We equip engine-machining lines and need a hand-guided pneumatic manipulator arm on a floor pillar, so that one operator can move engine blocks between pallets, machines and benches.
We install about 40 a year, each in a different plant.

1. Lift blocks of 25 to 100 kg. Each arm is proof-loaded at 125%.
2. The blocks have two 80 mm cylinder bores, open at both ends, 125 to 140 mm long, with 50 mm free beneath. Their sides are finished and must not be touched. A block must face any way and tilt 90° onto its side.
3. Serve every spot from 1.2 to 2.3 m from the pillar's axis, all round; operators may keep walking round the same way. The bore's lower end lies between 150 and 1,350 mm above the floor.
4. Stay below a 3.7 m ceiling.
5. The foot stands within 700 mm square, on four M20 anchors in a 540 mm square. Floors are uneven. Pillar height will vary between sites; the moving part should not.
6. Dry air at 6 to 8 bar arrives through a 10 mm tube. There is no electricity at the station.
7. Moving a balanced block takes a steady push of 150 N at most. Parked, the arm resists a 100 N sideways push on the block.
8. If the air fails or the stop is pressed, the block stays up and the arm stays put. A hanging block must never be let go.
9. Duty: 100,000 lifts a year for eight years, indoors, in oil mist, 5 to 40 °C.
10. Mass: 550 kg at most.
11. Our fitters must be able to change the gripper on site.
12. Price aim: 24,000 euros, ex works.
13. The maker is a general handling-equipment builder with machining, welding, sheet-metal and paint shops. It can buy castings, forgings, mouldings, extrusions, cut blanks, heat treatment, grinding and catalogue pneumatics.

**Design reasoning**

## What a block does to the pillar

100 kg is 981 N. At the full 2.85 m reach it gives 2.8 kNm. The arm's own weight adds about 3.3 kNm (estimated masses, to be weighed). A block on its side, with its weight taken 0.377 m from the tilt axis, adds 981 × 0.377 = 370 Nm. Tilted outward at full reach, it brings the pillar's load to 6.5 kNm, from any side.

## A boom that keeps the tool upright

| Option | Result |
|---|---|
| Rope balancer on a jib | A rope cannot take the 370 Nm of a tilted block |
| Carriage on a mast | With rollers 400 mm apart, 6.5 kNm loads each end by 16 kN; 1% rolling drag is 325 N, twice the hand force allowed |
| Parallelogram, then a folding forearm | Its four pivots roll, and the swivels stay vertical: chosen |

The beam spans 1,500 mm from a pivot 2,340 mm up, and moves from 26.5° below level to 32° above. The elbow axis lies 150 mm further out and the forearm is 1,200 mm. The elbow swings 140° each way, which brings a block in to 1,063 mm with the beam level. The top of the elbow reaches 2,340 + 1,500 sin 32° + 226 = 3,361 mm.

## Balancing on one pressure

A cylinder pulls the beam's tail down, 380 mm behind the pivot. The ratio of load travel to cylinder travel runs from 3.82 to 4.06 over the lift. Raising the tail pin 8 mm above the beam's middle keeps this within about 3% of its mean; on the middle it would be 5%.

A 160 mm bore with a 40 mm rod has 18,850 mm² on the rod side. The payload needs 981 × 4.06 / 18,850 = 0.21 MPa. The empty arm needs about 3.0 bar, so a full load needs 5.1; the load regulator is set to 5.2 bar, or 9.8 kN. A 125 mm bore gives only 7.7 kN at 7 bar.

## Air through a 10 mm tube

One lift fills 18,850 mm² × 371 mm = 7 litres, or 43 litres of free air. A 6 bar supply leaves only 0.8 bar above 5.2, too little to drive that through a long 10 mm tube at lifting pace. A booster therefore fills a store to 9 bar, and a regulator gives 7.

The pillar is the store. Its 219 × 4 mm pipe holds 42 litres between two closures: 84 litres of free air between 9 and 7 bar, nearly two lifts. A 168 mm pipe would hold 24 litres and bend 2.2 times as far. Bending gives 6.5 kNm / 142,600 mm³ = 46 MPa in the full pipe. The hand hole near the top is the weak section (about 97,000 mm³, 67 MPa before notches), so its cover's screws sit above and below it, away from its flanks.

## Swivels that park themselves

Slew, elbow and wrist turn on opposed taper roller bearings. The slew's cups are 136 mm apart: 6.5 / 0.136 = 48 kN each, against a static rating of about 160 kN. Its 70 mm spindle stub sees 6.5 kNm / 33,200 mm³ = 196 MPa, hence quenched and tempered 42CrMo4.

Springs apply the disc brakes and air frees them. At friction 0.4 and 165 mm radius, 2,590 N on two pads holds 2 × 0.4 × 2,590 × 0.165 = 342 Nm at the slew; 1,660 N holds 219 Nm at elbow and wrist. One disc, jaw and plunger serve all three joints, which helps the price.

## Holding a block by its bore

Outside clamps would touch finished faces, so a mandrel enters a bore. A 40 mm cylinder drives a 1-in-3 wedge, and a cone moves three jaws out by 9 mm. Without losses, 880 N × 3 / 0.45 = 5.9 kN presses outward. In an oily bore at friction 0.1 that holds 590 N, less than the block's weight. The jaws therefore have toes that reach 4.5 mm under the bore's end, and the pads only centre the block.

The tilt cylinder, bore 100, pushes 5.5 kN on a 105 mm arm with the load level: 575 Nm before friction, against 370 Nm plus the gripper's weight.

## Tubes, plates and blocks

- Beam, 80 × 80 × 5: 3.4 kNm / 33,900 mm³ + 17.8 kN / 1,460 mm² = about 112 MPa beside the pivot boss.
- Forearm, 80 × 80 × 3: the tool and a payload tilted outward give 97 MPa at the root. Two welded straps cut this to 50, with 70 where they end.

At 40 a year, each casting would need its own pattern for few pieces, so the price aim favours cut plate, stock sections and blocks.

| Pieces | Material | Process | What it asks of the shape |
|---|---|---|---|
| Base plate, head cheeks, lugs | S235 | Laser, then drilled | Flat profiles |
| Pillar | S235 | Sawn pipe | Round holes for welded bosses |
| Beam, link, forearm | S355 | Sawn sections | Joints the torch can reach |
| Head and elbow blocks | 6061-T6 | Milled | Seats bored square to the faces |
| Wrist block | S235 | Milled | Weldable to the forearm |
| Spindles, pivot pins | 42CrMo4 | Turned | Radii at the spindles' shoulders |
| Wedge, cone rod, jaws | 42CrMo4 | Milled or turned, hardened, ground | Plain sliding faces |
| Tilt guard, cabinet | DC01 | Laser, folded | Straight bends |

Cheeks and blocks are reamed together for their dowels and kept as numbered sets.

Cylinders, bearings, valves, booster, filters, fittings and fasteners are bought.

## Air past the joints

A rotary union under the hollow slew spindle allows endless turning. The main hose enters the pillar beside it, and a clip keeps its loop under the lift cylinder's path. A 30 mm conduit takes the supply, brake and signal tubes along the arm, with loops at elbow and wrist. A sliding stop gives the wrist one whole turn, so the conduit cannot wind up.

A blocking valve shuts the lift's air in when pressure fails, and another valve on the cylinder guards against a burst hose. Check valves hold tilt and grip. Opening the jaws needs two buttons and a fall in lift pressure that shows the block has landed.

## Building and servicing

1. Weld the pillar, test it at 15 bar, line it, anchor and level it.
2. Build the slew unit on the bench and bolt it to the pillar's flange. A different pillar height leaves everything above unchanged.
3. Add head, bracket, beam, link and elbow, then the lift cylinder.
4. Add forearm, drop arm, gripper, handle, cabinet and hoses; set pressures and proof-load.

The gripper comes off with four M10 screws, once its air tubes are pulled. Two dowels locate its top plate, which comes loose with it. The union is reached through the hand hole.

## Against the brief

| Need | Verdict |
|---|---|
| 100 kg, 125% proof | Lift force met: about 5.7 of 7 bar at 125 kg. Tilting needs 1.25 × 370 = 463 Nm plus the gripper's weight, of 515 after friction: weigh the gripper first; proof load to be tested |
| Bores, 90° tilt | Upright met by geometry: toes 4.5 mm under the bore, 30 of the 50 mm beneath used, any facing by the wrist's whole turn. On its side missed, as the block turns on the mandrel: its weight, at least 40 mm off, gives 39 Nm, and the oily pads hold 590 × 0.04 = 24. A peg in the second bore must stop this; its place has to be worked out from the bores' spacing, which the buyer has yet to give. Grip to be tested, also with the block's weight to one side of the held bore |
| 1.2 to 2.3 m | Met: 1,063 mm at worst inside, 2,622 at worst outside |
| 150 to 1,350 mm | Upright met: 109 at the low end. At the high end the toes rise to 1,573 before sag, and need 1,520 for the mandrel to clear a 140 mm bore that starts at 1,350. The arm's own sag takes about 13 mm (estimate), which leaves 40; a pillar 40 mm shorter would leave nothing. On its side, a block's bore axis gets no lower than 493; the buyer must say if that is low enough |
| Ceiling, foot | Met: 3,361 of 3,700 mm; 620 of 700 mm square, four anchor holes at 540, levelling screws |
| 150 N push | Missed while the load regulator is set by hand: left at 100 kg, it drives a 25 kg block with 736 N. Set right, to be tested: imbalance is about 80 N, friction and the weighing circuit's error come on top |
| 100 N parked | Missed once worn: 342 / 3.23 = 106 N at the slew, with the block tilted outward, but 0.6 mm of lining wear takes 155 N off the spring and leaves under 100. A longer, softer spring is needed; lining friction to be tested, also oily |
| Air failure, safe release | Missed while a leak can sink the arm, drop the tilt or slacken the jaws; the rest to be tested |
| 800,000 lifts | Fatigue at welds and hand hole to be worked out, then tested |
| Oil mist, 5 to 40 °C | NBR seals suit both; the EPDM grips and grommets swell in oil and must become NBR |
| 6 to 8 bar, no electricity | All valves run on air; the booster's refill time has to be worked out |
| 550 kg | The pieces add up to about 490, still without clamp, locks, bow, peg and weighing circuit; to be weighed |
| Gripper change | Met: four screws; the top plate and its posts must be kept with the gripper |
| 24,000 euros | Not costed; shared brake parts and cut plate serve it |

Weak spots I accept:

- With the forearm square to the beam, the payload alone twists the beam by 0.6°. A 100 mm beam would halve that, but weigh a quarter more.
- The landing sensor sees blocks from about 14 kg (estimate); below that only the two buttons protect. A 25 kg block must prove this before release.

Weak spots that must go:

- The lift has no brake, so a leak lets the arm sink. A spring-applied rod clamp must hold it, good for well over the proof load's 0.57 × 18,850 = 10.7 kN; room for it has to be found. It may let go only once air balances the load again, and the jaws must stay locked until then: under the clamp, a leak looks like a landing.
- Tilt and jaws, too, hang on trapped air. Each needs a mechanical lock that holds without it.
- Near the top, folded past 130°, the handle can touch the slew disc or cabinet. A bow outside the grips must keep hands from being crushed; its depth has to be worked out.
- The operator must set the load regulator to the block in hand. Left at 100 kg, it drives a 25 kg block up with 75 × 9.81 = 736 N. An air circuit that weighs each block must set it instead, and be tested.

The model below has none of this yet, nor the peg, the softer slew spring or the NBR grips and grommets. All of these must be built and tested before any arm is released.

design.py (build123d, millimetres) builds the pieces and their assembly, and ends with product, the parts list, where each made piece names the folder of its shop programs. Its other words: bodies: what moves as one, the first standing still; joins: how the copies of a body hold; joints: a tree, each at 0 in the pose drawn; stops: copies that meet at the end of a range; loops: pins that close a linkage; followers: pushed along until they touch; springs: their two ends; cables: drawn only; order: each copy with the way it comes from, and how far; show: about six seconds of the product at work; stands: false if it is held, hung or bolted down; mounted: what a wall, door or bench holds; along: threaded on before the wire is fixed; pushed: stays until it is moved on; yearly: how many are made in a year; spec: the ratings, loads, sizes and flows of such a product; drives: what moves each axis; tools: tool points with their payload; tolerances: datums, sizes and fits that matter, by piece. Part 1 of 6:

FILE: design.py
"""Pillar-mounted pneumatic balancing manipulator with a tilting mandrel gripper for engine blocks."""

from functools import cache
from math import asin, atan2, cos, degrees, hypot, radians, sin, sqrt, tan

from build123d import *


# ---------------------------------------------------------------- axes
LIFT_Z, PIVOT_GAP, SPAN, TAIL = 2300, 160, 1500, 380  # lower head pivot, parallelogram, tail pin
TAIL_RISE = 8  # the tail pin lies above the beam's middle, which evens out the leverage: one pressure balances within 3% over the whole lift
DIP, LOWEST, HIGHEST = 26, -26.5, 32  # the beam as it stands, and its limits from level: the lower one keeps the mandrel off the floor
ELBOW_OUT, ELBOW_DROP = 150, 102  # elbow axis and its disc, from the beam's end pivot
FOREARM, FOREARM_DROP, WRIST_DROP = 1200, 95, 194  # drops from the elbow disc
FOREARM_TURN, TOOL_TURN = -124, -25
ELBOW_SWING = 140  # to each side of straight: at every height, tool and handle stay clear of the pillar and the forearm of the beam
TILT_Z, TILT_RANGE = 465, 90
LEAD, WELD_PLAY = 0.8, 0.3  # lead-in chamfer of seats and shaft ends; play of a piece that is welded into a cut hole
SEAT_FIT, JOURNAL_PLAY = 0.05, 0.02  # the load turns with the spindles: outer rings are pressed into P7 seats, cones slide on g6 journals
SLEW_ROOT, SWIVEL_ROOT = 1.2, 1  # radii at the cones' shoulders, within the chamfers of bearings 32015 and 32010
DOWEL_FIT = 0.03  # hardened dowels are pressed into holes that are reamed under size; those of the cheeks through cheek and block together, once screwed up
DOWEL_PILOT = 7.5  # until then, cheeks, skirts and blocks have pilot holes, in which two setting pins line them up
BEAM_CORNER, ARM_CORNER = 7, 6  # outer corner radii of the hollow sections

# ---------------------------------------------------------------- pillar
FLOOR = -40  # all heights are counted from a level 40 above the floor, and raised by that when the copies are placed: another pillar height changes only this
BASE, BASE_T, GUSSET_TURN = 620, 20, 1
BASE_HOLE = 196  # the pipe's foot is welded from inside too
ANCHOR_SQUARE, ANCHOR_HOLE = 540, 22  # four M20 floor anchors
LEVELLERS = [(sx * a, sy * b) for a, b in ((280, 220), (220, 280)) for sx in (1, -1) for sy in (1, -1)]
PIPE_D, PIPE_WALL, PIPE_TOP = 219, 4, 1690
PIPE_R = PIPE_D / 2
GUSSET_T, GUSSET_FOOT, GUSSET_TOE, GUSSET_TOP, GUSSET_H, SNIPE = 12, 228, 55, 68, 375, 10
RIB = [(0, 0), (0, -130), (13, -130), (40, -102), (48, 0)]
CLOSURES, CLOSURE_T = (FLOOR + BASE_T + GUSSET_H + 3, 1560), 10  # the pipe between them is the air reservoir; the lower one, welded from below, backs the wall at the gussets' tips
FLANGE_D, FLANGE_T, FLANGE_PCD, FLANGE_TURN = 320, 30, 280, -12
FLANGE_RELIEF = (220, 10)  # across, deep: the flanges bear round their screws
HOSE_Z, HOSE_TURN, HOSE_HOLE = 1648, FLANGE_TURN - 45, 25
MAIN_HOSE, HOSE_BEND, HOSE_BEND_OUT = 20, 65, 5  # it bends down from the grommet's face, and its loop hangs below the lift cylinder's way round the pillar
HOSE_CLIP_AT, HOSE_CLIP_LEAN, CLIP_BOSS_D = (-38, 1475), 45, 16  # bearing and height of the clip that holds it there, on a welded boss
G8, G4, G2, G34 = 9.728, 13.157, 20.955, 26.441  # ISO 228 pipe threads G1/8, G1/4, G1/2, G3/4
TANK_PORTS = {"inlet": (130, 675), "outlet": (30, 668), "relief": (78, 1380), "drain": (46, CLOSURES[0] + CLOSURE_T + 4)}  # bearing, height; the drain's bore is level with the floor
PORT_HOLE, PORT_OUT = 22, 10  # their welded bosses
SIGHT_PORTS, SIGHT_HOLE, SIGHT_THREAD = [(116, z) for z in (500, 1380)], 50, 36  # plugged, for coating and inspecting the reservoir's inside
HAND_HOLE, HAND_TURN, HAND_Z = 80, HOSE_TURN + 180, 1632  # the way to the rotary union
HAND_COVER_ARC, HAND_COVER_H, HAND_COVER_T = 66, 100, 2  # degrees round the pillar
HAND_SCREWS = [(-15 * k, 42 * k) for k in (1, -1)]  # degrees round, height: above and below the hand hole, whose flanks carry the pillar's bending

# ---------------------------------------------------------------- slew unit
SLEW_FOOT, SLEW_TOP = PIPE_TOP + 2 * FLANGE_T, 1896
SPIGOT_D, SPIGOT_Z, NECK_D, COLLAR_H, LIP_D, LIP_T = 136, 1672, 160, 28, 196, 12
SPIGOT_WEB, SPIGOT_ROOT = 12, 2  # the spigot carries the lower bearing: the steel between its shoulder and the grease room, and the radius at its root
HOUSING_PCD, COVER_PCD, COVER_T, UNION = 164, 126, 4, 44
SLEW_BEARING = (75, 115, 25, 19)  # ISO 355 taper roller bearing 32015: bore, outside, width, cup
SLEW_SEATS, SLEW_THREADS = (1722, 1858), (70, 65)  # shoulders of the two cups, threads of the locknuts
SLEW_LAND, SLEW_STUB, STUB_ROOT, SLEW_BORE, GREASE_ROOM = 90, 70, 5, 24.6, 140
SWIVEL_BEARING = (50, 80, 20, 15.5)  # 32010, in elbow and wrist
SWIVEL_SEAT = SWIVEL_BEARING[1] - SEAT_FIT
SWIVEL_LAND, SWIVEL_THREAD, SWIVEL_BORE, SWIVEL_WAIST = 60, 45, 20, 72

# ---------------------------------------------------------------- brakes: radii from the swivel's axis, heights from the disc's middle
DISC_D, DISC_T, DISC_BORE, DISC_PCD = 410, 6, 121, 178
# Each disc floats on six bobbins. Freed, wave springs lift it off its fixed pad; braked, it follows that pad down as it wears
BOBBIN_HOLE, BOBBIN_COLLAR, DISC_FLOAT, DISC_SPRING = 14, 2, 0.5, 4
DISC_SEAT = -DISC_T / 2 - DISC_SPRING  # the face of the flange that carries the disc
STOP_R, STOP_W, STOP_ARC, STOP_PLATE = 115, 14, 24, (22, 56)  # the wrist's stop gives way along a curved slot of the disc, and so allows one whole turn
CALLIPER_IN, CALLIPER_OUT, CALLIPER_W, CALLIPER_LOW, CALLIPER_TOP, HEEL = 83, 262, 90, 18, 82, 212
BELLY, BELLY_LOW = 135, 6  # round its pad the calliper comes down close to the disc
ELBOW_STOP_T, ELBOW_STOP_SCREWS = 25, [(-163, y) for y in (-13, 13)]  # a block on the elbow's disc, whose two buffers meet the calliper's sides
ELBOW_BUFFER_R, ELBOW_BUFFER_Z, ELBOW_BUFFER_D, ELBOW_BUFFER_L = 150, 16.5, 25, 30
PAD_R, PAD_D, PAD_T, JAW_T = 165, 36, 8, 12
PLUNGER_D, PLUNGER_H, BRAKE_LIFT = 38, 22, 1.5
CALLIPER_SCREWS = [(y, 52) for y in (29, -29)]
JAW_BOLTS = [(225, 0), (248, 0)]
ACTUATOR_H = 75
ACTUATOR = dict(size=77, bore=63, rod=16, holes=60, screw=6, sunk=5)  # compact cylinders, ISO 21287
SLEW_ACTUATOR = dict(size=96, bore=80, rod=20, holes=72, screw=8, sunk=9)
PAD_BACK = DISC_T / 2 + PAD_T
# With linings of friction 0.4, 1660 N brake elbow and wrist with 220 N m, and 2590 N the slew with 340 N m.
BRAKE_SPRING = dict(wire=6, outer=37, active_coils=4, free_length=64, fitted_length=CALLIPER_TOP - PAD_BACK - PLUNGER_H)
SLEW_BRAKE_SPRING = dict(BRAKE_SPRING, wire=7, active_coils=3.5, free_length=59)

# ---------------------------------------------------------------- head
HEAD_W, HEAD_IN, CHEEK_T = 166, 60, 15
HEAD_FOOT, HEAD_SEAM, BLOCK_TOP, HEAD_TOP = 1920, 2004, 2075, 2538
CHEEK_SCREWS = [(x, z) for x in (-66, 0, 66) for z in (2018, 2049)]
CHEEK_DOWELS = [(x, z) for x in (-35, 35) for z in (2016, 2033, 2050)]
SKIRT_SCREWS = [(x, z) for x in (-66, 0, 66) for z in (1932, 1953, 1974)]
SKIRT_DOWELS = [(x, z) for x in (-35, 35) for z in (1932, 1953, 1974)]
HEAD_TIES = [(x, 2524) for x in (-40, 40)]
RAIL, RAIL_LONG, RAIL_SHORT, RAIL_Z, RAIL_HOLES = 40, 450, 160, (2180, 2100), (-50, 50)
FEED_Z, FEED_HOLE = 2140, 20  # the air hose from the spindle to the cabinet

# ---------------------------------------------------------------- the four pivots
PIVOT_BEARING = (40, 80, 23)  # ISO 15 double-row ball bearing 4208-2RS
PIVOT_IN, PIVOT_SPIGOT, PIVOT_D, PIVOT_T, PIVOT_PCD, PIVOT_WASHER = 56, 92, 128, 12, 108, 70
PIVOT_OUT = PIVOT_IN + PIVOT_BEARING[2]
SHIM_T = 1.5  # under each housing: picked from 0.5 to 3 to suit the cheek as rolled, so that the bearings run free

# ---------------------------------------------------------------- beam and link
BEAM, BEAM_WALL, BEAM_FROM, BEAM_PAST, TAIL_CAP = 80, 5, -492, 48, 53
BOSS_D, TAIL_BOSS_D, TAIL_BOSS_L = 60, 48, 98
BEAM_VENT, BEAM_VENT_D, BEAM_DRAINS, BEAM_DRAIN_D = (375, 14), 5, [(1190, -24), (1470, 24)], 8
BEAM_CLIPS, BEAM_CLIP_Z, CLIP_FOOT, CONDUIT = (770, 930, 1090), -7, 25, 30  # the conduit is clipped along the beam's far side
BEAM_GUIDE, FOREARM_GUIDE = (1250, -45, -DIP), (130, 5, -90)  # along the tube, above its middle, lean: the conduit's loop under the elbow hangs between two guides
GUIDE_T, GUIDE_W, GUIDE_OUT, GUIDE_HOLE, GUIDE_SCREWS = 2, 48, 26, 36, (15, 38)
LINK_D, LINK_WALL, EYE_D, EYE_FLAT, EYE_FLAT_L, EYE_BACK, EYE_SOCKET = 40, 4, 65, 24, 60, 45, 28
HEAD_EYE, ELBOW_EYE = 55, 105  # from the pin to the eye's mouth
EYE_BORE, EYE_BEVEL = LINK_D + 0.2, LINK_WALL  # the socket's bevel is filled with weld and capped with a fillet, whose toe on the tube is ground
BUSH = (25, 32, 20, 39, 3.5)  # ISO 2795 flanged bronze bush: bore, outside, length, flange, its thickness
PIN_D, TRUNNION_BUSH = BUSH[0] - 0.04, (30, 20)

# ---------------------------------------------------------------- cylinder bracket and lift drive
TRUNNION_X, TRUNNION_Z = TAIL_RISE * sin(radians(DIP)) - TAIL * cos(radians(DIP)), 1930
PIN_RISE = LIFT_Z + TAIL * sin(radians(DIP)) + TAIL_RISE * cos(radians(DIP)) - TRUNNION_Z
BRACKET_FROM, BRACKET_TO, BRACKET_LOW, BRACKET_IN, BRACKET_T, ROOT_T = -580, -92, 1960, 86, 15, 25
BRACKET_ROW, BRACKET_TIES, DOUBLER_SCREWS, DOUBLER_T = 2027, (-559, -125), (-448, -234), 10
ROOT_SCREWS = [(k * y, z) for y, z in ((44, 1996), (20, 2053)) for k in (-1, 1)]
BAR_L, BAR_W, BAR_T, BAR_BOSS, BAR_DEEP, BAR_SCREWS = 220, 62, 20, 56, 50, (-95, -70, -45, 45, 70, 95)
SIDE_ROD_Y, SIDE_ROD_D, SIDE_ROD_SLOT = 124, 25, (34, 27)
ROD_END_DROP, COLLAR_L, COLLAR_STEP, BUFFER_DROP, BUFFER_L, SIDE_ROD_END = 77, 44, 14, 567, 15, 615  # below the tail pin
TOP_BUFFER_D, TOP_BUFFER_L = 42, 22  # under each collar: it meets the trunnion bar at the top of the lift, 10 before the piston meets its cap
YOKE_IN, YOKE_T, YOKE_W, YOKE_TOP, YOKE_H = 53, 12, 110, -98, 36
YOKE_SCREWS, YOKE_LOW, YOKE_BLOCK, ROD_NUT, ROD_NUT_FLATS = [(x, -114) for x in (-36, 36)], -129, 96, 14, 55
KEEPER_T, KEEPER_W, KEEPER_TOP, KEEPER_LOW, KEEPER_SCREWS = 3, 40, YOKE_TOP - 2, -143, [(y, -112) for y in (-12, 12)]
LIFT_BORE, LIFT_ROD, LIFT_STROKE, LIFT_CAP, LIFT_TIES, LIFT_PISTON = 160, 40, 400, 170, 140, 587

# ---------------------------------------------------------------- elbow, forearm and wrist
ELBOW_CHEEK = [(-66, -65), (190, -65), (190, 130), (88, 192), (30, 226), (-66, 226)]
ELBOW_SCREWS = [(106, 61), (106, 20), (106, -22), (171, 61), (171, -22)]  # M12, class 10.9, at 120 N m on bare faces: they hold 20 kN a cheek by friction
ELBOW_DOWELS, ELBOW_SUNK = [(106, 40), (106, -1), (171, 40), (171, -1)], 8
ELBOW_BLOCK = dict(back=60, wide=2 * HEAD_IN, low=37, top=222, seats=(57, 182))  # heights from the disc's middle
WRIST_BLOCK = dict(back=50, wide=100, low=16, top=144, seats=(46, 104))
BLOCK_FRONT, CAP_SQUARE, CAP_SCREWS, SEAL_COVER_D, SEAL_COVER_PCD = 60, 98, 80, 130, 104
SOLE, SOLE_T, SEAL_COVER_T, SEAL_COVER_H = 150, 5, 5, 19
HUB_D, HUB_LOW, HUB_FLAT, HUB_STEP = 110, -146, 33, -12  # the flat runs on into the flange, which leaves the torch room over the forearm's root
HUB_BORE, HUB_COLLAR, HUB_COLLAR_TOP, HUB_ROOT = 55, 70, 9, 4  # the elbow spindle's seat, its collar, and the radius between them
STRAP_L, STRAP_T, STRAP_ROOT, STRAP_TIP = 400, 5, 60, 16  # above and below the forearm's root, they halve the stress in its weld
FOREARM_SIZE, FOREARM_WALL, FOREARM_CLIPS, FOREARM_CLIP_Z = 80, 3, (260, 600, 940), -13
WRIST_FLANGE_D, WRIST_FLANGE_T, WRIST_PCD, WRIST_PILOT = 120, 14, 96, 40

# ---------------------------------------------------------------- drop arm and tilt: heights as the tool hangs
WRIST_Z = LIFT_Z - SPAN * sin(radians(DIP)) - ELBOW_DROP - WRIST_DROP
ARM, ARM_WALL, ARM_FOOT = 70, 3, 560
FORK_T, FORK_LOW, FORK_TOP, TILT_PIN_L = 12, 435, 550, ARM + 0.8
LUG_T, LUG_PIN = 20, (-185, 1078)
LUG_PAD = (1045, 1116)
LUG = [(-ARM / 2 - LUG_T, 1058), (-205, 1058), (-205, 1098), (-ARM / 2 - LUG_T, 1113)]
CRANK_R, CRANK_RISE, CRANK_T, CRANK_HUB_D, CRANK_HUB_L = 140, 41, 20, 50, 38  # its arm is 105 when the load is level
CRANK_PIN = (-CRANK_R * cos(radians(CRANK_RISE)), CRANK_R * sin(radians(CRANK_RISE)))
TILT_PINS = hypot(CRANK_PIN[0] - LUG_PIN[0], TILT_Z + CRANK_PIN[1] - LUG_PIN[1])
TILT_LEAN = degrees(asin((CRANK_PIN[0] - LUG_PIN[0]) / TILT_PINS))
TILT_BORE, TILT_ROD, TILT_STROKE, TILT_CAP, TILT_TIES = 100, 25, 200, 110, 89
TILT_CAPS = (-41, -86, -345, -378, -398)  # rear cap, barrel, front cap, nose
CLEVIS, CLEVIS_L, CLEVIS_PIN, CLEVIS_EAR, CLEVIS_THROAT, CLEVIS_GAP = 50, 58, 16, 18, 38, CRANK_T + 0.6
REAR_PIN, REAR_FLAT, REAR_GAP, REAR_W, LUG_BUSH = 20, 10.5, 25.2, 75, (23, 25)  # the narrow rear clevis ISO 15552 AB6 of bore 100; outside and length of the lug's bush
GUARD_T, GUARD_BACK, GUARD_LOW = 2, -210, 418
GUARD_SCREWS = [(-22, 535), (-22, 510)]
JUNCTION_BACK, JUNCTION_Z, JUNCTION_H, JUNCTION_HOSE = -178, 1204, 152, -100
BUNDLE_HOLE = 32
JUNCTION_SCREWS, JUNCTION_VALVES = (-35, 35), (-40, 40)
ARM_CLIP_Z, TILT_VALVE_Z, TILT_VALVE_SCREWS = 1100, 584, (-18, 18)

# ---------------------------------------------------------------- handle: s runs down the slope from its upper screw
HANDLE_AT, HANDLE_SLOPE, HANDLE_L, HANDLE_W, HANDLE_TUBE, HANDLE_BEND = (-305, 873), 46, 625, 300, 25, 75
HANDLE_SCREWS, HANDLE_BLOCK, GRIP_FROM, GRIP_L = (0, 36), 70, 125, 355
REACH_IN, REACH_T, REACH_H, REACH_SCREWS, REACH_CLIP = 62, 10, 45, (-35, 15), -150
SADDLE_BACK, CLAMP_T, CLAMP_H, CLAMP_GAP = -55, 20, 70, 2
CLAMP_SCREWS = [(y, z) for y in (-48, 48) for z in (-14, 14)]
PANEL_T, PANEL_W, PANEL_FROM, PANEL_TO, PANEL_SCREWS = 2.5, 160, 135, 435, (-30, 30)
BUTTONS = [(s, y) for y in (-40, 40) for s in (165, 245, 325, 405)]  # from the top, in each row: grip, release, tilt; last the brakes, and the stop
TIE_MOUNT = (130, -60)
BOX_FROM, BOX_TO, BOX_DEEP, BOX_SHEAR, BOX_ROW, BOX_SCREWS = 92, 400, 128, 21, 32, (188, 253, 318, 383)

# ---------------------------------------------------------------- gripper
ADAPTER_TOP, ADAPTER_T, TOP_PLATE_T, TOOL_W = 410, 15, 12, 110
TOOL_SCREWS = [(x, y) for x in (-45, 45) for y in (-42, 42)]
TOOL_DOWELS, STRIP_SCREWS, BUMPER_X = [(0, -42), (0, 42)], [(-35, 0), (35, 0)], 95
BODY_L, BODY_LOW, BODY_TOP = 120, 255, 364
FACE_SCREWS, NOSE_SCREWS = [(34, 322), (32, 272), (-22, 274)], [(-52, 322), (-52, 268)]
SHELF_TOP, SHELF_T, SHELF_TO, SHELF_W, SHELF_SCREWS = 298, 20, 215, 104, (-42, 42)
GRIP_FRONT, GRIP_BACK, GRIP_SIZE, GRIP_STROKE = 100, 205, 52, 60
GRIP_Z = SHELF_TOP + GRIP_SIZE / 2
GRIP_FEET, TAIL_SCREWS, GRIP_ELBOW_X = [(x, y) for x in (112, 170) for y in (-19, 19)], (192, 207), 262
SENSOR_Z, SENSOR_SCREWS, SENSOR_GROMMET = 285, (-12, 12), (-118, 271)
TRIP_RAMP, TRIP_RISE, TRIP_GAP, TRIP_STROKE = (-18, -11), 3, 0.5, 3.5  # a part stops the wedge at 45; with none it runs on, and presses the part valve from 52
MANDREL_D, MANDREL_LOW, MANDREL_SPIGOT, MANDREL_SCREWS, TIP_PCD = 78, 75, 50, 44, 50
TIP_LAND, TIP_CONE, TIP_ANGLE = 5, 19, 30  # the tip finds the bore from 12 aside
WEDGE_T, WEDGE_LOW, WEDGE_TOP, WEDGE_FROM, WEDGE_TO, WEDGE_PIN, WEDGE_PIN_Z, WEDGE_SLOPE = 15, 308, 363, -60, 88, 12, 346, 1 / 3
CONE_D, CONE_TIP_D, CONE_TIP_Z, CONE_SLOPE = 34, 12, 97, 0.45
# The jaws go out 9. In a bore of 80 their pads centre the block after 6.5, and it hangs on their toes, which then reach 4.5 under the bore's end
JAW_W, JAW_H, JAW_LUG, JAW_OUT, JAW_POCKET, JAW_PAD_T, JAW_PAD_H, TOE_OUT, TOE_H = 15, 27, 12, 31, 35, 2, 17, 38, 6
BORE_L, DEPTH_STOP_AT, DEPTH_STOP_L, DEPTH_PAD = 130, (-26, 44), 45, (20, 10)  # the depth stop lands on the block's deck, and is set for bores 125 to 140 long
GREASE_POINTS, GREASE_TOP = [(0, 272), (0, 298)], 280  # the lower nipple feeds the gap round the cone rod, down to the jaws
JAW_TURNS, JAW_SPRING_AT = (-90, 30, 150), (17, 109)
JAW_SPRING = dict(wire=0.6, outer=7.9, active_coils=9, free_length=27, fitted_length=JAW_POCKET - JAW_SPRING_AT[0])

# ---------------------------------------------------------------- cabinet and air preparation
SHEET_T = 1.5
CABINET_L, CABINET_H, CABINET_DEEP, CABINET_Z, VALVE_PLATE_T = 540, 400, 150, 2185, 6
LID_SCREWS, LID_ROW, CONDUIT_OUT, LIFT_OUT = (-120, 120), 14, (-75, 75), (-150, 75)
VALVES = {  # size, the tube that each port's fitting takes, places on the valve plate
    "Manifold": ((190, 30, 30), (6, 6, 4, 8, 10, 10), [(-10, -145)]),
    "Inlet valve": ((80, 36, 36), (12, 10, 4), [(135, -40)]),
    "Dump valve": ((100, 36, 36), (8, 4, 8, 4), [(-170, -135)]),
    "Selector valve": ((100, 28, 36), (6, 6, 4, 6), [(70, 135)]),
    "Blocking valve": ((130, 40, 40), (6, 4, 18, 10, 4), [(170, -115)]),
    "Lowering valve": ((80, 26, 32), (6, 4, 6), [(150, -153)]),
    "Load sensor": ((70, 26, 32), (4, 4, 4), [(115, -77)]),
    "Brake valve": ((60, 28, 32), (4, 4, 6), [(-190, -95)]),
    "Logic valve": ((60, 28, 32), (4, 4, 4), [(x, 25) for x in (-190, -120, -50, 20, 90)] + [(-190, -15), (-120, -15), (-120, -55)]),
}
REGULATORS, REGULATOR_GAUGE, RELAY_AT = [(-170, 112), (-70, 112)], (0, 52, 40), (190, 75)
AIR_TURN, BAND_Z, BAND_W, BAND_T, BAND_EAR, BAND_GAP = -48, 868, 25, 4, 162, 4
SERVICE_Y, SERVICE_T, SERVICE_X, SADDLE_SCREWS = 132, 10, -20, (-25, 25)
FILTER_Z, FILTER_X, FILTER_OUT, FILTER_EARS = 1335, (-108, 0, 112), 36, (-54, 54)
BOOSTER, BOOSTER_X, BOOSTER_L, BOOSTER_FEET = 84, -35, 340, [(x, z) for x in (-85, 48) for z in (-54, 54)]

# ---------------------------------------------------------------- standard sizes
PITCH = {4: 0.7, 5: 0.8, 6: 1, 8: 1.25, 10: 1.5, 12: 1.75, 16: 2, 20: 2.5, 24: 3, G8: 0.907, G4: 1.337, G2: 1.814, G34: 1.814}
TAP_DRILL = {4: 3.3, 5: 4.2, 6: 5, 8: 6.8, 10: 8.5, 12: 10.2, 16: 14, 20: 17.5, 24: 21, G2: 19, G34: 24.6}
CLEARANCE = {4: 4.5, 5: 5.5, 6: 6.6, 8: 9, 10: 11, 12: 13.5, 16: 17.5}
COUNTERBORE = {6: 11, 8: 14.5, 10: 17.5, 12: 20}
CAP_HEAD = {4: (7, 3), 5: (8.5, 4), 6: (10, 5), 8: (13, 6), 10: (16, 8), 12: (18, 10), 16: (24, 14)}  # across, key
BUTTON_HEAD = {4: (7.6, 2.2, 2.5), 5: (9.5, 2.75, 3), 6: (10.5, 3.3, 4)}  # across, high, key
SUNK_HEAD = {5: (11.2, 3), 6: (13.44, 4), 10: (22.4, 6), 16: (33.6, 10)}
CLINCH = {4: (5.4, 7.9), 5: (6.4, 8.7)}  # self-clinching nuts: hole, body
RIVET_HOLE = 7  # for a blind rivet nut M5
NUT = {6: (10, 5.2), 8: (13, 6.8), 10: (16, 8.4), 20: (30, 18)}  # across flats, high

UP, DOWN = (Align.CENTER, Align.CENTER, Align.MIN), (Align.CENTER, Align.CENTER, Align.MAX)
PX, NX, PY, NY, PZ, NZ = (1, 0, 0), (-1, 0, 0), (0, 1, 0), (0, -1, 0), (0, 0, 1), (0, 0, -1)


# ================================================================ places and features
def facing(point, normal):
    """A place whose z points out of the face that it lies on."""
    return Location(Plane(origin=point, z_dir=normal))


def wall(y):
    """An upright plate at -y: its x and y are x and z, and it grows outward."""
    return Location(Plane.XZ.offset(y))


def turn(angle):
    return Rot(0, 0, angle)


def ring(diameter, count, start=0):
    return [(diameter / 2 * cos(radians(a)), diameter / 2 * sin(radians(a))) for a in (start + 360 / count * k for k in range(count))]


def square(side):
    return [(x, y) for x in (-side / 2, side / 2) for y in (-side / 2, side / 2)]


def on(z, points, normal=PZ):
    return [facing((x, y, z), normal) for x, y in points]


def on_side(y, points):
    return [facing((x, y, z), (0, y, 0)) for x, z in points]


def on_end(x, points, normal):
    return [facing((x, y, z), normal) for y, z in points]


def outline(points, radius=0, plane=Plane.XY):
    with BuildSketch(plane) as sketch:
        with BuildLine():
            Polyline(*points, close=True)
        make_face()
        if radius:
            fillet(sketch.vertices(), radius)
    return sketch.sketch


def half_section(points, lead=LEAD):
    """The (radius, z) outline of a round piece, with its square outer corners chamfered."""
    sense = sum(a[0] * b[1] - a[1] * b[0] for a, b in zip(points, points[1:] + points[:1]))
    corners = []
    for a, b, c in zip(points[-1:] + points, points, points[1:] + points[:1]):
        into, out = Vector(*b) - Vector(*a), Vector(*c) - Vector(*b)
        cut = min(lead, into.length / 2.5, out.length / 2.5)
        if cut > 0.25 and b[0] > 0 and into.cross(out).Z * sense > 0 and abs(into.dot(out)) < 1e-9:
            corners += [Vector(*b) - into.normalized() * cut, Vector(*b) + out.normalized() * cut]
        else:
            corners.append(Vector(*b))
    return outline(corners, plane=Plane.XZ)


def stepped(outside, inside=(), lead=LEAD):
    """The half section of a stepped shaft or sleeve from rows of (diameter, from z, to z), each list rising."""
    bore = inside or [(0, outside[0][1], outside[-1][2])]
    points = [(d / 2, z) for d, *span in outside for z in span] + [(d / 2, z) for d, *span in bore for z in span][::-1]
    return half_section([p for p, q in zip(points, points[1:] + points[:1]) if p != q], lead)


def relieved(d, pitch, tip, shoulder):
    """Rows of an outside thread with its relief groove at the shoulder."""
    groove = shoulder + (2.5 * pitch if tip > shoulder else -2.5 * pitch)
    return sorted([(d, *sorted((tip, groove))), (d - 1.6 * pitch, *sorted((groove, shoulder)))], key=lambda row: row[1])


def rod(places, d, length, mode=Mode.ADD):
    with Locations(*places):
        Cylinder(d / 2, length, align=UP, mode=mode)


def hexagon(places, flats, length, mode=Mode.ADD):
    with BuildSketch(*[Plane(p) for p in places]) as sketch:
        RegularPolygon(flats / 2, 6, major_radius=False)
    extrude(sketch.sketch, length, mode=mode)


def block(xs, ys, zs, radius=0, mode=Mode.ADD):
    corners = [(xs[0], ys[0]), (xs[1], ys[0]), (xs[1], ys[1]), (xs[0], ys[1])]
    extrude(outline(corners, radius, Plane.XY.offset(zs[0])), zs[1] - zs[0], dir=PZ, mode=mode)


def both(size):
    return -size / 2, size / 2


def holes(places, d, depth):
    with Locations(*places):
        Cylinder(d / 2, depth, align=DOWN, mode=Mode.SUBTRACT)


def countersinks(places, d, mouth):
    with Locations(*places):
        Cone(d / 2, mouth / 2, (mouth - d) / 2, align=DOWN, mode=Mode.SUBTRACT)


def seats(places, d, depth):
    """A bored seat with its lead-in."""
    holes(places, d, depth)
    countersinks(places, d, d + 2 * LEAD)


def tapped(places, d, depth):
    """A blind thread, drilled three pitches deeper."""
    holes(places, d, depth)
    holes(places, TAP_DRILL[d], depth + 3 * PITCH[d])


def dowel_holes(places, d, depth):
    """Blind press seats for dowels; each ends in the drill's point."""
    holes(places, d - DOWEL_FIT, depth)
    with Locations(*[place * Pos(0, 0, -depth) for place in places]):
        Cone(0, (d - DOWEL_FIT) / 2, 0.3 * d, align=DOWN, mode=Mode.SUBTRACT)


def counterbored(places, d, depth, sunk):
    holes(places, CLEARANCE[d], depth)
    holes(places, COUNTERBORE[d], sunk)


def root_radius(part, d, z, radius):
    """Rounds the inside corner where a diameter meets its shoulder."""
    fillet(part.edges().filter_by(GeomType.CIRCLE).filter_by(lambda e: abs(2 * e.radius - d) + abs(e.arc_center.Z - z) < 0.001), radius)


def box_section(size, thickness, radius, plane=Plane.XY):
    with BuildSketch(plane) as sketch:
        RectangleRounded(size, size, radius)
        RectangleRounded(size - 2 * thickness, size - 2 * thickness, radius - thickness, mode=Mode.SUBTRACT)
    return sketch.sketch


def flange(x, y, heading, width, length, angle=90, holes=(), shape=None):
    """A flange of folded sheet: its bend starts at x, y and leads away along heading. Its own u runs along the bend, v away from it."""
    shape = shape or [(width / 2, 0), (width / 2, length), (-width / 2, length), (-width / 2, 0)]
    return dict(root=Pos(x, y) * turn(heading - 90), width=width, angle=angle, holes=holes, shape=shape)


def flange_place(sheet, leaf):
    """Where a flange's outer face lies once it is folded; the inner radius is one thickness."""
    return leaf["root"] * Pos(0, 0, 2 * sheet["t"]) * Rot(leaf["angle"], 0, 0) * Pos(0, 0, -2 * sheet["t"])


def fold(sheet):
    """Base, bends, flanges and holes of a piece of folded sheet."""
    t = sheet["t"]
    extrude(outline(sheet["base"]), t, dir=PZ)
    for leaf in sheet["flanges"]:
        root, place, w = Plane(leaf["root"]), flange_place(sheet, leaf), leaf["width"] / 2
        edge = outline([(-w, 0), (w, 0), (w, t), (-w, t)], plane=Plane(leaf["root"] * wall(0)))
        revolve(edge, Axis(root.origin + root.z_dir * 2 * t, root.x_dir), leaf["angle"])
        extrude(outline(leaf["shape"], plane=Plane(place)), t, dir=Plane(place).z_dir)
        for u, v, d in leaf["holes"]:
            holes([place * Pos(u, v, t)], d, t)
    for x, y, d in sheet["holes"]:
        holes([Pos(x, y, t)], d, t)


def tray(length, width, height, t, end_holes=((), ()), base_holes=()):
    x, y, v = length / 2 - 2 * t, width / 2 - 2 * t, height - 2 * t
    sides = [flange(0, y, 90, 2 * x, v), flange(0, -y, -90, 2 * x, v)]
    ends = [flange(x, 0, 0, 2 * y, v, holes=end_holes[0]), flange(-x, 0, 180, 2 * y, v, holes=end_holes[1])]
    return dict(t=t, base=[(-x, -y), (x, -y), (x, y), (-x, y)], holes=base_holes, flanges=ends + sides)


# ================================================================ pillar
def make_base_plate():
    with BuildPart() as part:
        block(both(BASE), both(BASE), (0, BASE_T), 6)
        holes([Pos(0, 0, BASE_T)], BASE_HOLE, BASE_T)
        holes(on(BASE_T, square(ANCHOR_SQUARE)), ANCHOR_HOLE, BASE_T)
        holes(on(BASE_T, LEVELLERS), 20, BASE_T)
    return part.part


def pipe_port(bearing, z):
    return turn(bearing) * Pos(PIPE_R, 0, z) * Rot(0, 90, 0)


def make_pillar():
    with BuildPart() as part:
        revolve(stepped([(PIPE_D, FLOOR + BASE_T, PIPE_TOP)], [(PIPE_D - 2 * PIPE_WALL, FLOOR + BASE_T, PIPE_TOP)], lead=0), Axis.Z)
        holes([pipe_port(HOSE_TURN, HOSE_Z)], HOSE_HOLE, 2 * PIPE_WALL)
        holes([pipe_port(*port) for port in TANK_PORTS.values()], PORT_HOLE, 2 * PIPE_WALL)
        holes([pipe_port(*port) for port in SIGHT_PORTS], SIGHT_HOLE, 3 * PIPE_WALL)
        holes([pipe_port(HAND_TURN, HAND_Z)], HAND_HOLE, 4 * PIPE_WALL)
        holes([pipe_port(HAND_TURN + a, HAND_Z + z) for a, z in HAND_SCREWS], 4, 2 * PIPE_WALL)
    return part.part


def make_port_boss():
    return sleeve([(PORT_HOLE - WELD_PLAY, -PIPE_WALL, PORT_OUT)], G4)


def make_sight_boss():
    return sleeve([(SIGHT_HOLE - WELD_PLAY, -2 * PIPE_WALL, PORT_OUT)], SIGHT_THREAD)  # M36x2


def make_clip_boss():
    """Stands on the reservoir's wall, which is not drilled for it."""
    return sleeve([(CLIP_BOSS_D, 0, PORT_OUT)], 5)


def make_hand_cover():
    with BuildPart() as part:
        edge = [(PIPE_R + r, z) for r, z in zip((0, HAND_COVER_T, HAND_COVER_T, 0), (k * HAND_COVER_H / 2 for k in (-1, -1, 1, 1)))]
        revolve(outline(edge, plane=Plane.XZ.rotated((0, 0, -HAND_COVER_ARC / 2))), Axis.Z, HAND_COVER_ARC)
        holes([pipe_port(a, z) * Pos(0, 0, HAND_COVER_T) for a, z in HAND_SCREWS], CLEARANCE[4], 2 * HAND_COVER_T)
    return part.part


def make_closure():
    with BuildPart() as part:
        Cylinder(PIPE_R - PIPE_WALL - WELD_PLAY / 2, CLOSURE_T, align=UP)
    return part.part


def make_gusset():
    with BuildPart() as part:
        corners = [(SNIPE, 0), (GUSSET_FOOT, 0), (GUSSET_FOOT, GUSSET_TOE), (GUSSET_TOP, GUSSET_H), (0, GUSSET_H), (0, SNIPE)]
        extrude(outline(corners), GUSSET_T, dir=PZ)
    return part.part


def make_rib():
    with BuildPart() as part:
        extrude(outline([(0, -SNIPE), *RIB[1:], (SNIPE, 0)]), GUSSET_T, dir=PZ)
    return part.part


SPIGOT_SEAT = SPIGOT_D + 0.2
TOOLING_HOLES, RIM_TOOLING_HOLES = ring(HOUSING_PCD + 10, 4, 22.5), ring(FLANGE_PCD - 20, 4, 45)  # for the mill's fixture
FLANGE_HOLES, HOUSING_HOLES = ring(FLANGE_PCD, 8, 22.5), ring(HOUSING_PCD, 8)
DISC_HOLES, COVER_HOLES = ring(DISC_PCD, 6, 30), ring(COVER_PCD, 4)


def make_pillar_flange():
    with BuildPart() as part:
        Cylinder(FLANGE_D / 2, FLANGE_T, align=UP)
        holes([Pos(0, 0, FLANGE_T)], *FLANGE_RELIEF)
        seats([Pos(0, 0, FLANGE_T - FLANGE_RELIEF[1])], SPIGOT_SEAT, FLANGE_T)
        holes(on(FLANGE_T, FLANGE_HOLES), 16, FLANGE_T)
        holes(on(FLANGE_T, RIM_TOOLING_HOLES), CLEARANCE[6], FLANGE_T)
    return part.part


# ================================================================ slew unit
def make_slew_flange():
    """Drawn upside down: the housing's screws are sunk in its underside."""
    with BuildPart() as part:
        Cylinder(FLANGE_D / 2, FLANGE_T, align=UP)
        holes([Pos(0, 0, FLANGE_T)], SPIGOT_SEAT, FLANGE_T)
        countersinks([facing((0, 0, 0), NZ)], SPIGOT_SEAT, SPIGOT_SEAT + 2 * SPIGOT_ROOT)
        holes(on(FLANGE_T, FLANGE_HOLES), CLEARANCE[16], FLANGE_T)
        counterbored(on(FLANGE_T, HOUSING_HOLES), 12, FLANGE_T, 13)
        holes(on(FLANGE_T, TOOLING_HOLES), CLEARANCE[6], FLANGE_T)
    return part.part


def make_slew_housing():
    seat, (low, high), collar, web = SLEW_BEARING[1] - SEAT_FIT, SLEW_SEATS, SLEW_FOOT + COLLAR_H, SLEW_FOOT + SPIGOT_WEB
    outside = [(SPIGOT_D, SPIGOT_Z, SLEW_FOOT), (LIP_D, SLEW_FOOT, collar), (NECK_D, collar + 10, SLEW_TOP - LIP_T), (LIP_D, SLEW_TOP - LIP_T, SLEW_TOP)]
    inside = [(seat, SPIGOT_Z, low), (seat - 9, low, web), (GREASE_ROOM, web, high - 12), (seat - 9, high - 12, high), (seat, high, SLEW_TOP)]
    with BuildPart() as part:
        revolve(stepped(outside, inside), Axis.Z)
        root_radius(part, SPIGOT_D, SLEW_FOOT, SPIGOT_ROOT)
        tapped(on(SLEW_FOOT, HOUSING_HOLES, NZ), 12, 22)
        tapped(on(SPIGOT_Z, COVER_HOLES, NZ), 5, 10)
        holes(on(SLEW_TOP, DISC_HOLES), CLEARANCE[8], LIP_T)
    return part.part


SLEW_NUT_Z, SLEW_SHOULDER = SLEW_SEATS[0] - SLEW_BEARING[2], SLEW_SEATS[1] + SLEW_BEARING[2]
SPINDLE_LOW, SPINDLE_TOP = SLEW_NUT_Z - 16, BLOCK_TOP + 16


def make_slew_spindle():
    """Of quenched and tempered bar, and hollow: its bore carries the air from the rotary union to the head. The head block slides on, and a locknut clamps it to the shoulder."""
    d, stub, (low, high) = SLEW_BEARING[0] - JOURNAL_PLAY, SLEW_STUB - 0.03, SLEW_SEATS
    outside = [*relieved(SLEW_THREADS[0], 2, SPINDLE_LOW, SLEW_NUT_Z + 2), (d, SLEW_NUT_Z + 2, low + 5), (d - 1, low + 7, high - 7), (d, high - 5, SLEW_SHOULDER),
               (SLEW_LAND, SLEW_SHOULDER, HEAD_FOOT), (stub, HEAD_FOOT, BLOCK_TOP - 2), *relieved(SLEW_THREADS[1], 2, SPINDLE_TOP, BLOCK_TOP - 2)]
    with BuildPart() as part:
        revolve(stepped(outside, [(SLEW_BORE, SPINDLE_LOW, SPINDLE_TOP)]), Axis.Z)
        root_radius(part, stub, HEAD_FOOT, STUB_ROOT)
        root_radius(part, d, SLEW_SHOULDER, SLEW_ROOT)
        holes([facing((0, 0, SPINDLE_LOW), NZ), Pos(0, 0, SPINDLE_TOP)], G34, 20)
    return part.part


def make_slew_cover():
    """Closes the lower bearing, and keeps the union's body from turning."""
    with BuildPart() as part:
        with BuildSketch():
            Circle(SPIGOT_D / 2 - 0.5)
            RectangleRounded(UNION + 0.4, UNION + 0.4, 3, rotation=45, mode=Mode.SUBTRACT)
        extrude(amount=COVER_T)
        holes(on(COVER_T, COVER_HOLES), CLEARANCE[5], COVER_T)
    return part.part


# ================================================================ brakes
STOP_SWING = 2 * degrees(asin((CAP_HEAD[8][0] + CAP_HEAD[10][0]) / 4 / STOP_R))  # to each side: the room that stop screw and peg take
STOP_TONGUE, STOP_TONGUE_H = STOP_W - 0.3, DISC_T + 0.3


def stop_sector(axis_x, width, high, arc, mode=Mode.ADD):
    """A piece of the ring in which the stop runs."""
    section = outline([(STOP_R + x, z) for x, z in ((-width / 2, 0), (width / 2, 0), (width / 2, high), (-width / 2, high))], plane=Plane(Pos(axis_x, 0) * turn(180 - arc / 2) * wall(0)))
    revolve(section, Axis((axis_x, 0, 0), PZ), arc, mode=mode)

def make_brake_disc():
    with BuildPart() as part:
        Cylinder(DISC_D / 2, DISC_T, align=UP)
        holes([Pos(0, 0, DISC_T)], DISC_BORE, DISC_T)
        holes(on(DISC_T, DISC_HOLES), BOBBIN_HOLE, DISC_T)
        holes(on(DISC_T, ELBOW_STOP_SCREWS), CLEARANCE[12], DISC_T)
        stop_sector(0, STOP_W, DISC_T, STOP_ARC + 2 * STOP_SWING, Mode.SUBTRACT)
    return part.part


def make_stop_slide():
    """Drawn upside down, z = 0 on the disc: its tongue runs in the disc's slot."""
    with BuildPart() as part:
        block(*map(both, STOP_PLATE), (-BOBBIN_COLLAR, 0))
        stop_sector(STOP_R, STOP_TONGUE, STOP_TONGUE_H, STOP_ARC)
        holes([Pos(0, 0, STOP_TONGUE_H)], CLEARANCE[8], STOP_TONGUE_H + BOBBIN_COLLAR)
    return part.part


def make_disc_bobbin():
    """z = 0 under its collar."""
    return sleeve([(BOBBIN_HOLE - 0.2, -DISC_T - DISC_FLOAT - DISC_SPRING, 0), (20, 0, BOBBIN_COLLAR)], CLEARANCE[8], lead=0.4)


def stop_face(side, x=ELBOW_BUFFER_R, z=ELBOW_BUFFER_Z):
    """A place on one of the elbow stop's two faces, which stand parallel to the calliper's side at the end of the swing."""
    return turn(-side * ELBOW_SWING) * facing((x, -side * (CALLIPER_W / 2 + ELBOW_BUFFER_L), z), (0, side, 0))


def make_elbow_stop():
    """z = 0 on the disc."""
    half = [tuple(stop_face(1, ELBOW_BUFFER_R + x).position)[:2] for x in (-36, 14)] + [(-184, -22)]
    with BuildPart() as part:
        extrude(outline(half + [(x, -y) for x, y in half[::-1]]), ELBOW_STOP_T, dir=PZ)
        holes(on(ELBOW_STOP_T, ELBOW_STOP_SCREWS), 12, ELBOW_STOP_T)
        tapped([stop_face(side, z=ELBOW_BUFFER_Z - DISC_T / 2) for side in (1, -1)], 6, 12)
    return part.part


def actuator_screws(actuator):
    return [(PAD_R + x, y) for x, y in square(actuator["holes"])]


CALLIPER_SEAT = CALLIPER_IN + 30  # where the heads of its two screws bear


def calliper(actuator, peg):
    with BuildPart() as part:
        block((CALLIPER_IN, CALLIPER_OUT), both(CALLIPER_W), (-PAD_BACK, CALLIPER_TOP))
        block((CALLIPER_IN, HEEL), both(CALLIPER_W), (-PAD_BACK, BELLY_LOW), mode=Mode.SUBTRACT)
        block((CALLIPER_IN, BELLY), both(CALLIPER_W), (BELLY_LOW, CALLIPER_LOW), mode=Mode.SUBTRACT)
        seats([Pos(PAD_R, 0, CALLIPER_TOP)], PLUNGER_D, CALLIPER_TOP - BELLY_LOW)
        counterbored(on_end(CALLIPER_OUT, CALLIPER_SCREWS, PX), 8, CALLIPER_OUT - CALLIPER_IN, CALLIPER_OUT - CALLIPER_SEAT)
        holes(on(CALLIPER_TOP, JAW_BOLTS), CLEARANCE[10], CALLIPER_TOP + PAD_BACK)
        tapped(on(CALLIPER_TOP, actuator_screws(actuator)), actuator["screw"], 2 * actuator["screw"])
        if peg:
            tapped(on(CALLIPER_LOW, [(STOP_R, 0)], NZ), 10, 19)
    return part.part


def make_calliper():
    return calliper(ACTUATOR, True)


def make_slew_calliper():
    return calliper(SLEW_ACTUATOR, False)


def make_brake_jaw():
    x = PAD_R - PAD_D / 2 - 6
    with BuildPart() as part:
        w = CALLIPER_W / 2
        extrude(outline([(x, -28), (x + 45, -w), (CALLIPER_OUT, -w), (CALLIPER_OUT, w), (x + 45, w), (x, 28)], 4), JAW_T, dir=PZ)
        holes(on(JAW_T, JAW_BOLTS), CLEARANCE[10], JAW_T)
    return part.part


def make_plunger():
    with BuildPart() as part:
        revolve(stepped([(PLUNGER_D - 0.08, 0, PLUNGER_H)]), Axis.Z)
        holes([Pos(0, 0, PLUNGER_H)], 10, PLUNGER_H)
    return part.part


def coil(spring):
    """A coil spring, drawn as the ring that it fills"""
    with BuildPart() as part:
        revolve(stepped([(spring["outer"], 0, spring["fitted_length"])], [(spring["outer"] - 2 * spring["wire"], 0, spring["fitted_length"])], lead=0), Axis.Z)
    return part.part


def make_brake_spring():
    return coil(BRAKE_SPRING)


def make_slew_brake_spring():
    return coil(SLEW_BRAKE_SPRING)


def make_brake_packer():
    with BuildPart() as part:
        block((BLOCK_FRONT, CALLIPER_IN), both(CALLIPER_W), (ELBOW_BLOCK["low"] + 1, CALLIPER_TOP))
        holes(on_end(CALLIPER_IN, CALLIPER_SCREWS, PX), CLEARANCE[8], CALLIPER_IN - BLOCK_FRONT)
    return part.part


# ================================================================ head
SLEW_DISC_Z = SLEW_TOP - DISC_SEAT
PIVOT_HOLES = ring(PIVOT_PCD, 4, 45)
RAIL_SCREWS = [(x, z) for z in RAIL_Z for x in RAIL_HOLES]


def make_head_block():
    with BuildPart() as part:
        block(both(HEAD_W), (-HEAD_IN, HEAD_IN), (HEAD_FOOT, BLOCK_TOP))
        holes([Pos(0, 0, BLOCK_TOP)], SLEW_STUB, BLOCK_TOP - HEAD_FOOT)
        holes([Pos(0, 0, BLOCK_TOP)], SLEW_STUB + 1, 10)
        countersinks([facing((0, 0, HEAD_FOOT), NZ)], SLEW_STUB, SLEW_STUB + 2 * STUB_ROOT)
        for y in (-HEAD_IN, HEAD_IN):
            tapped(on_side(y, CHEEK_SCREWS + SKIRT_SCREWS), 10, 18)
            dowel_holes(on_side(y, CHEEK_DOWELS + SKIRT_DOWELS), 8, 14)
        tapped(on_end(-HEAD_W / 2, ROOT_SCREWS, NX), 16, 29)
        tapped(on_end(HEAD_W / 2, [(y, SLEW_DISC_Z + z) for y, z in CALLIPER_SCREWS], PX), 8, 17)
    return part.part


def cheek_holes(screws, dowels, pivots=(), d=10, sunk=10):
    counterbored(on(CHEEK_T, screws), d, CHEEK_T, sunk)
    holes(on(CHEEK_T, dowels), 8 - DOWEL_FIT, CHEEK_T)
    for z in pivots:
        seats([Pos(0, z, CHEEK_T)], PIVOT_SPIGOT, CHEEK_T)
        holes(on(CHEEK_T, [(x, z + y) for x, y in PIVOT_HOLES]), 8, CHEEK_T)


def make_head_cheek(far=False):
    with BuildPart() as part:
        block(both(HEAD_W), (HEAD_SEAM, HEAD_TOP), (0, CHEEK_T), 5)
        cheek_holes(CHEEK_SCREWS, CHEEK_DOWELS, (LIFT_Z, LIFT_Z + PIVOT_GAP))
        counterbored(on(CHEEK_T, HEAD_TIES), 8, CHEEK_T, 8)
        if far:
            holes(on(CHEEK_T, RAIL_SCREWS), 8, CHEEK_T)
            holes([Pos(0, FEED_Z, CHEEK_T)], FEED_HOLE, CHEEK_T)
    return part.part


def make_far_head_cheek():
    return make_head_cheek(far=True)


def make_head_skirt():
    with BuildPart() as part:
        block(both(HEAD_W - 2), (HEAD_FOOT, HEAD_SEAM - 2), (0, CHEEK_T), 5)
        cheek_holes(SKIRT_SCREWS, SKIRT_DOWELS)
    return part.part


def tie(d, length, thread):
    with BuildPart() as part:
        revolve(stepped([(d, *both(length))]), Axis.Z)
        tapped([Pos(0, 0, length / 2), facing((0, 0, -length / 2), NZ)], thread, 18)
    return part.part


def make_head_tie():
    return tie(16, 2 * HEAD_IN, 8)


def make_bracket_tie():
    return tie(22, 2 * BRACKET_IN, 10)


def make_bracket_root():
    with BuildPart() as part:
        block((-BRACKET_IN, BRACKET_IN), (BRACKET_LOW, BLOCK_TOP), (0, ROOT_T))
        holes(on(ROOT_T, ROOT_SCREWS), CLEARANCE[16], ROOT_T)
    return part.part


def make_bracket_plate(side=1):
    with BuildPart() as part:
        block(sorted((side * BRACKET_FROM, side * BRACKET_TO)), (BRACKET_LOW, BLOCK_TOP), (0, BRACKET_T), 3)
        counterbored(on(BRACKET_T, [(side * x, BRACKET_ROW) for x in BRACKET_TIES + DOUBLER_SCREWS]), 10, BRACKET_T, 9)
        tapped([facing((side * (TRUNNION_X + x), BRACKET_LOW, BRACKET_T / 2), NY) for x in BAR_SCREWS], 8, 17)
    return part.part


def make_far_bracket_plate():
    return make_bracket_plate(-1)


def make_doubler():
    """Backs the bracket plate, and takes its two middle screws"""
    pitch = DOUBLER_SCREWS[1] - DOUBLER_SCREWS[0]
    with BuildPart() as part:
        block(both(pitch + 36), both(36), (0, DOUBLER_T), 8)
        holes(on(DOUBLER_T, [(x, 0) for x in both(pitch)]), 10, DOUBLER_T)
    return part.part


def make_trunnion_bar():
    """Lies under the bracket plate, z = 0 on top; y = 0 is its inner face."""
    with BuildPart() as part:
        l, w = BAR_L / 2, BAR_W
        extrude(outline([(-l, 0), (l, 0), (l, -22), (40, -w), (-40, -w), (-l, -22)]), BAR_T, dir=NZ)
        block(both(BAR_BOSS), (-w, 0), (-BAR_DEEP, -BAR_T))
        with BuildSketch():
            with Locations((0, BRACKET_IN - SIDE_ROD_Y)):
                SlotOverall(*SIDE_ROD_SLOT)
        extrude(amount=-BAR_DEEP, mode=Mode.SUBTRACT)
        seats([facing((0, 0, TRUNNION_Z - BRACKET_LOW), PY)], *TRUNNION_BUSH)
        holes(on(0, [(x, -BRACKET_T / 2) for x in BAR_SCREWS]), CLEARANCE[8], BAR_T)
    return part.part


# ================================================================ pivots, beam and link
def make_pivot_housing():
    _, seat, width = PIVOT_BEARING
    spigot = HEAD_IN + CHEEK_T + SHIM_T - PIVOT_IN
    top = spigot + PIVOT_T
    with BuildPart() as part:
        revolve(stepped([(PIVOT_SPIGOT - 0.05, 0, spigot), (PIVOT_D, spigot, top)], [(seat - SEAT_FIT, 0, width), (PIVOT_WASHER + 2, width, top)]), Axis.Z)
        counterbored(on(top, PIVOT_HOLES), 8, PIVOT_T, 7)
    return part.part


def make_pivot_shim():
    with BuildPart() as part:
        Cylinder(PIVOT_D / 2 - 0.5, SHIM_T, align=UP)
        holes([Pos(0, 0, SHIM_T)], PIVOT_SPIGOT + 0.5, SHIM_T)
        holes(on(SHIM_T, PIVOT_HOLES), CLEARANCE[8], SHIM_T)
    return part.part


def end_washer(rows, d):
    with BuildPart() as part:
        revolve(stepped(rows, lead=0.5), Axis.Z)
        top = [Pos(0, 0, rows[-1][2])]
        holes(top, CLEARANCE[d], rows[-1][2])
        countersinks(top, CLEARANCE[d], SUNK_HEAD[d][0])
    return part.part


def make_pivot_washer():
    return end_washer([(50, 0, 3), (PIVOT_WASHER, 3, PIVOT_T)], 16)


def pin(rows, thread, depth):
    with BuildPart() as part:
        revolve(stepped(rows), Axis.Z)
        tapped([Pos(0, 0, rows[-1][2]), facing((0, 0, rows[0][1]), NZ)], thread, depth)
    return part.part


def make_pivot_pin():
    return pin([(PIVOT_BEARING[0] - 0.02, *both(2 * PIVOT_OUT - 1))], 16, 31)


def sleeve(outside, bore, lead=LEAD):
    with BuildPart() as part:
        revolve(stepped(outside, [(bore, outside[0][1], outside[-1][2])], lead), Axis.Z)
    return part.part


def make_beam_boss():
    end = PIVOT_IN - 3
    return sleeve([(52, -PIVOT_IN, -end), (BOSS_D - 0.1, -end, end), (52, end, PIVOT_IN)], PIVOT_BEARING[0])


def make_tail_boss():
    return sleeve([(TAIL_BOSS_D - 0.1, *both(TAIL_BOSS_L))], BUSH[1])


def make_link_spacer():
    return sleeve([(50, EYE_FLAT, PIVOT_IN)], PIVOT_BEARING[0] + 0.3)


GUIDE = dict(t=GUIDE_T, base=[(2 * GUIDE_T, -GUIDE_W / 2), (2 * GUIDE_OUT, -GUIDE_W / 2), (2 * GUIDE_OUT, GUIDE_W / 2), (2 * GUIDE_T, GUIDE_W / 2)], holes=[(GUIDE_OUT, 0, GUIDE_HOLE)],
             flanges=[flange(2 * GUIDE_T, 0, 180, GUIDE_W, GUIDE_SCREWS[1] + 8, holes=[(0, v, CLEARANCE[5]) for v in GUIDE_SCREWS])])


def make_conduit_guide():
    with BuildPart() as part:
        fold(GUIDE)
    return part.part


def guide_holes(guide):
    x, z, lean = guide
    return [(x + (2 * GUIDE_T + v) * sin(radians(lean)), z + (2 * GUIDE_T + v) * cos(radians(lean))) for v in GUIDE_SCREWS]


def make_beam():
    with BuildPart() as part:
        extrude(box_section(BEAM, BEAM_WALL, BEAM_CORNER, Plane.YZ.offset(BEAM_FROM)), SPAN + BEAM_PAST - BEAM_FROM)
        holes(on_side(-BEAM / 2, [(0, 0), (SPAN, 0)]), BOSS_D, BEAM)
        holes(on_side(-BEAM / 2, [(-TAIL, TAIL_RISE)]), TAIL_BOSS_D, BEAM)
        holes(on_side(BEAM / 2, [(x, BEAM_CLIP_Z) for x in BEAM_CLIPS]), RIVET_HOLE, BEAM_WALL)
        holes(on_side(BEAM / 2, guide_holes(BEAM_GUIDE)), RIVET_HOLE, BEAM_WALL)
        holes(on_side(-BEAM / 2, [BEAM_VENT]), BEAM_VENT_D, BEAM_WALL)
        holes(on(-BEAM / 2, BEAM_DRAINS, NZ), BEAM_DRAIN_D, BEAM_WALL)
    return part.part
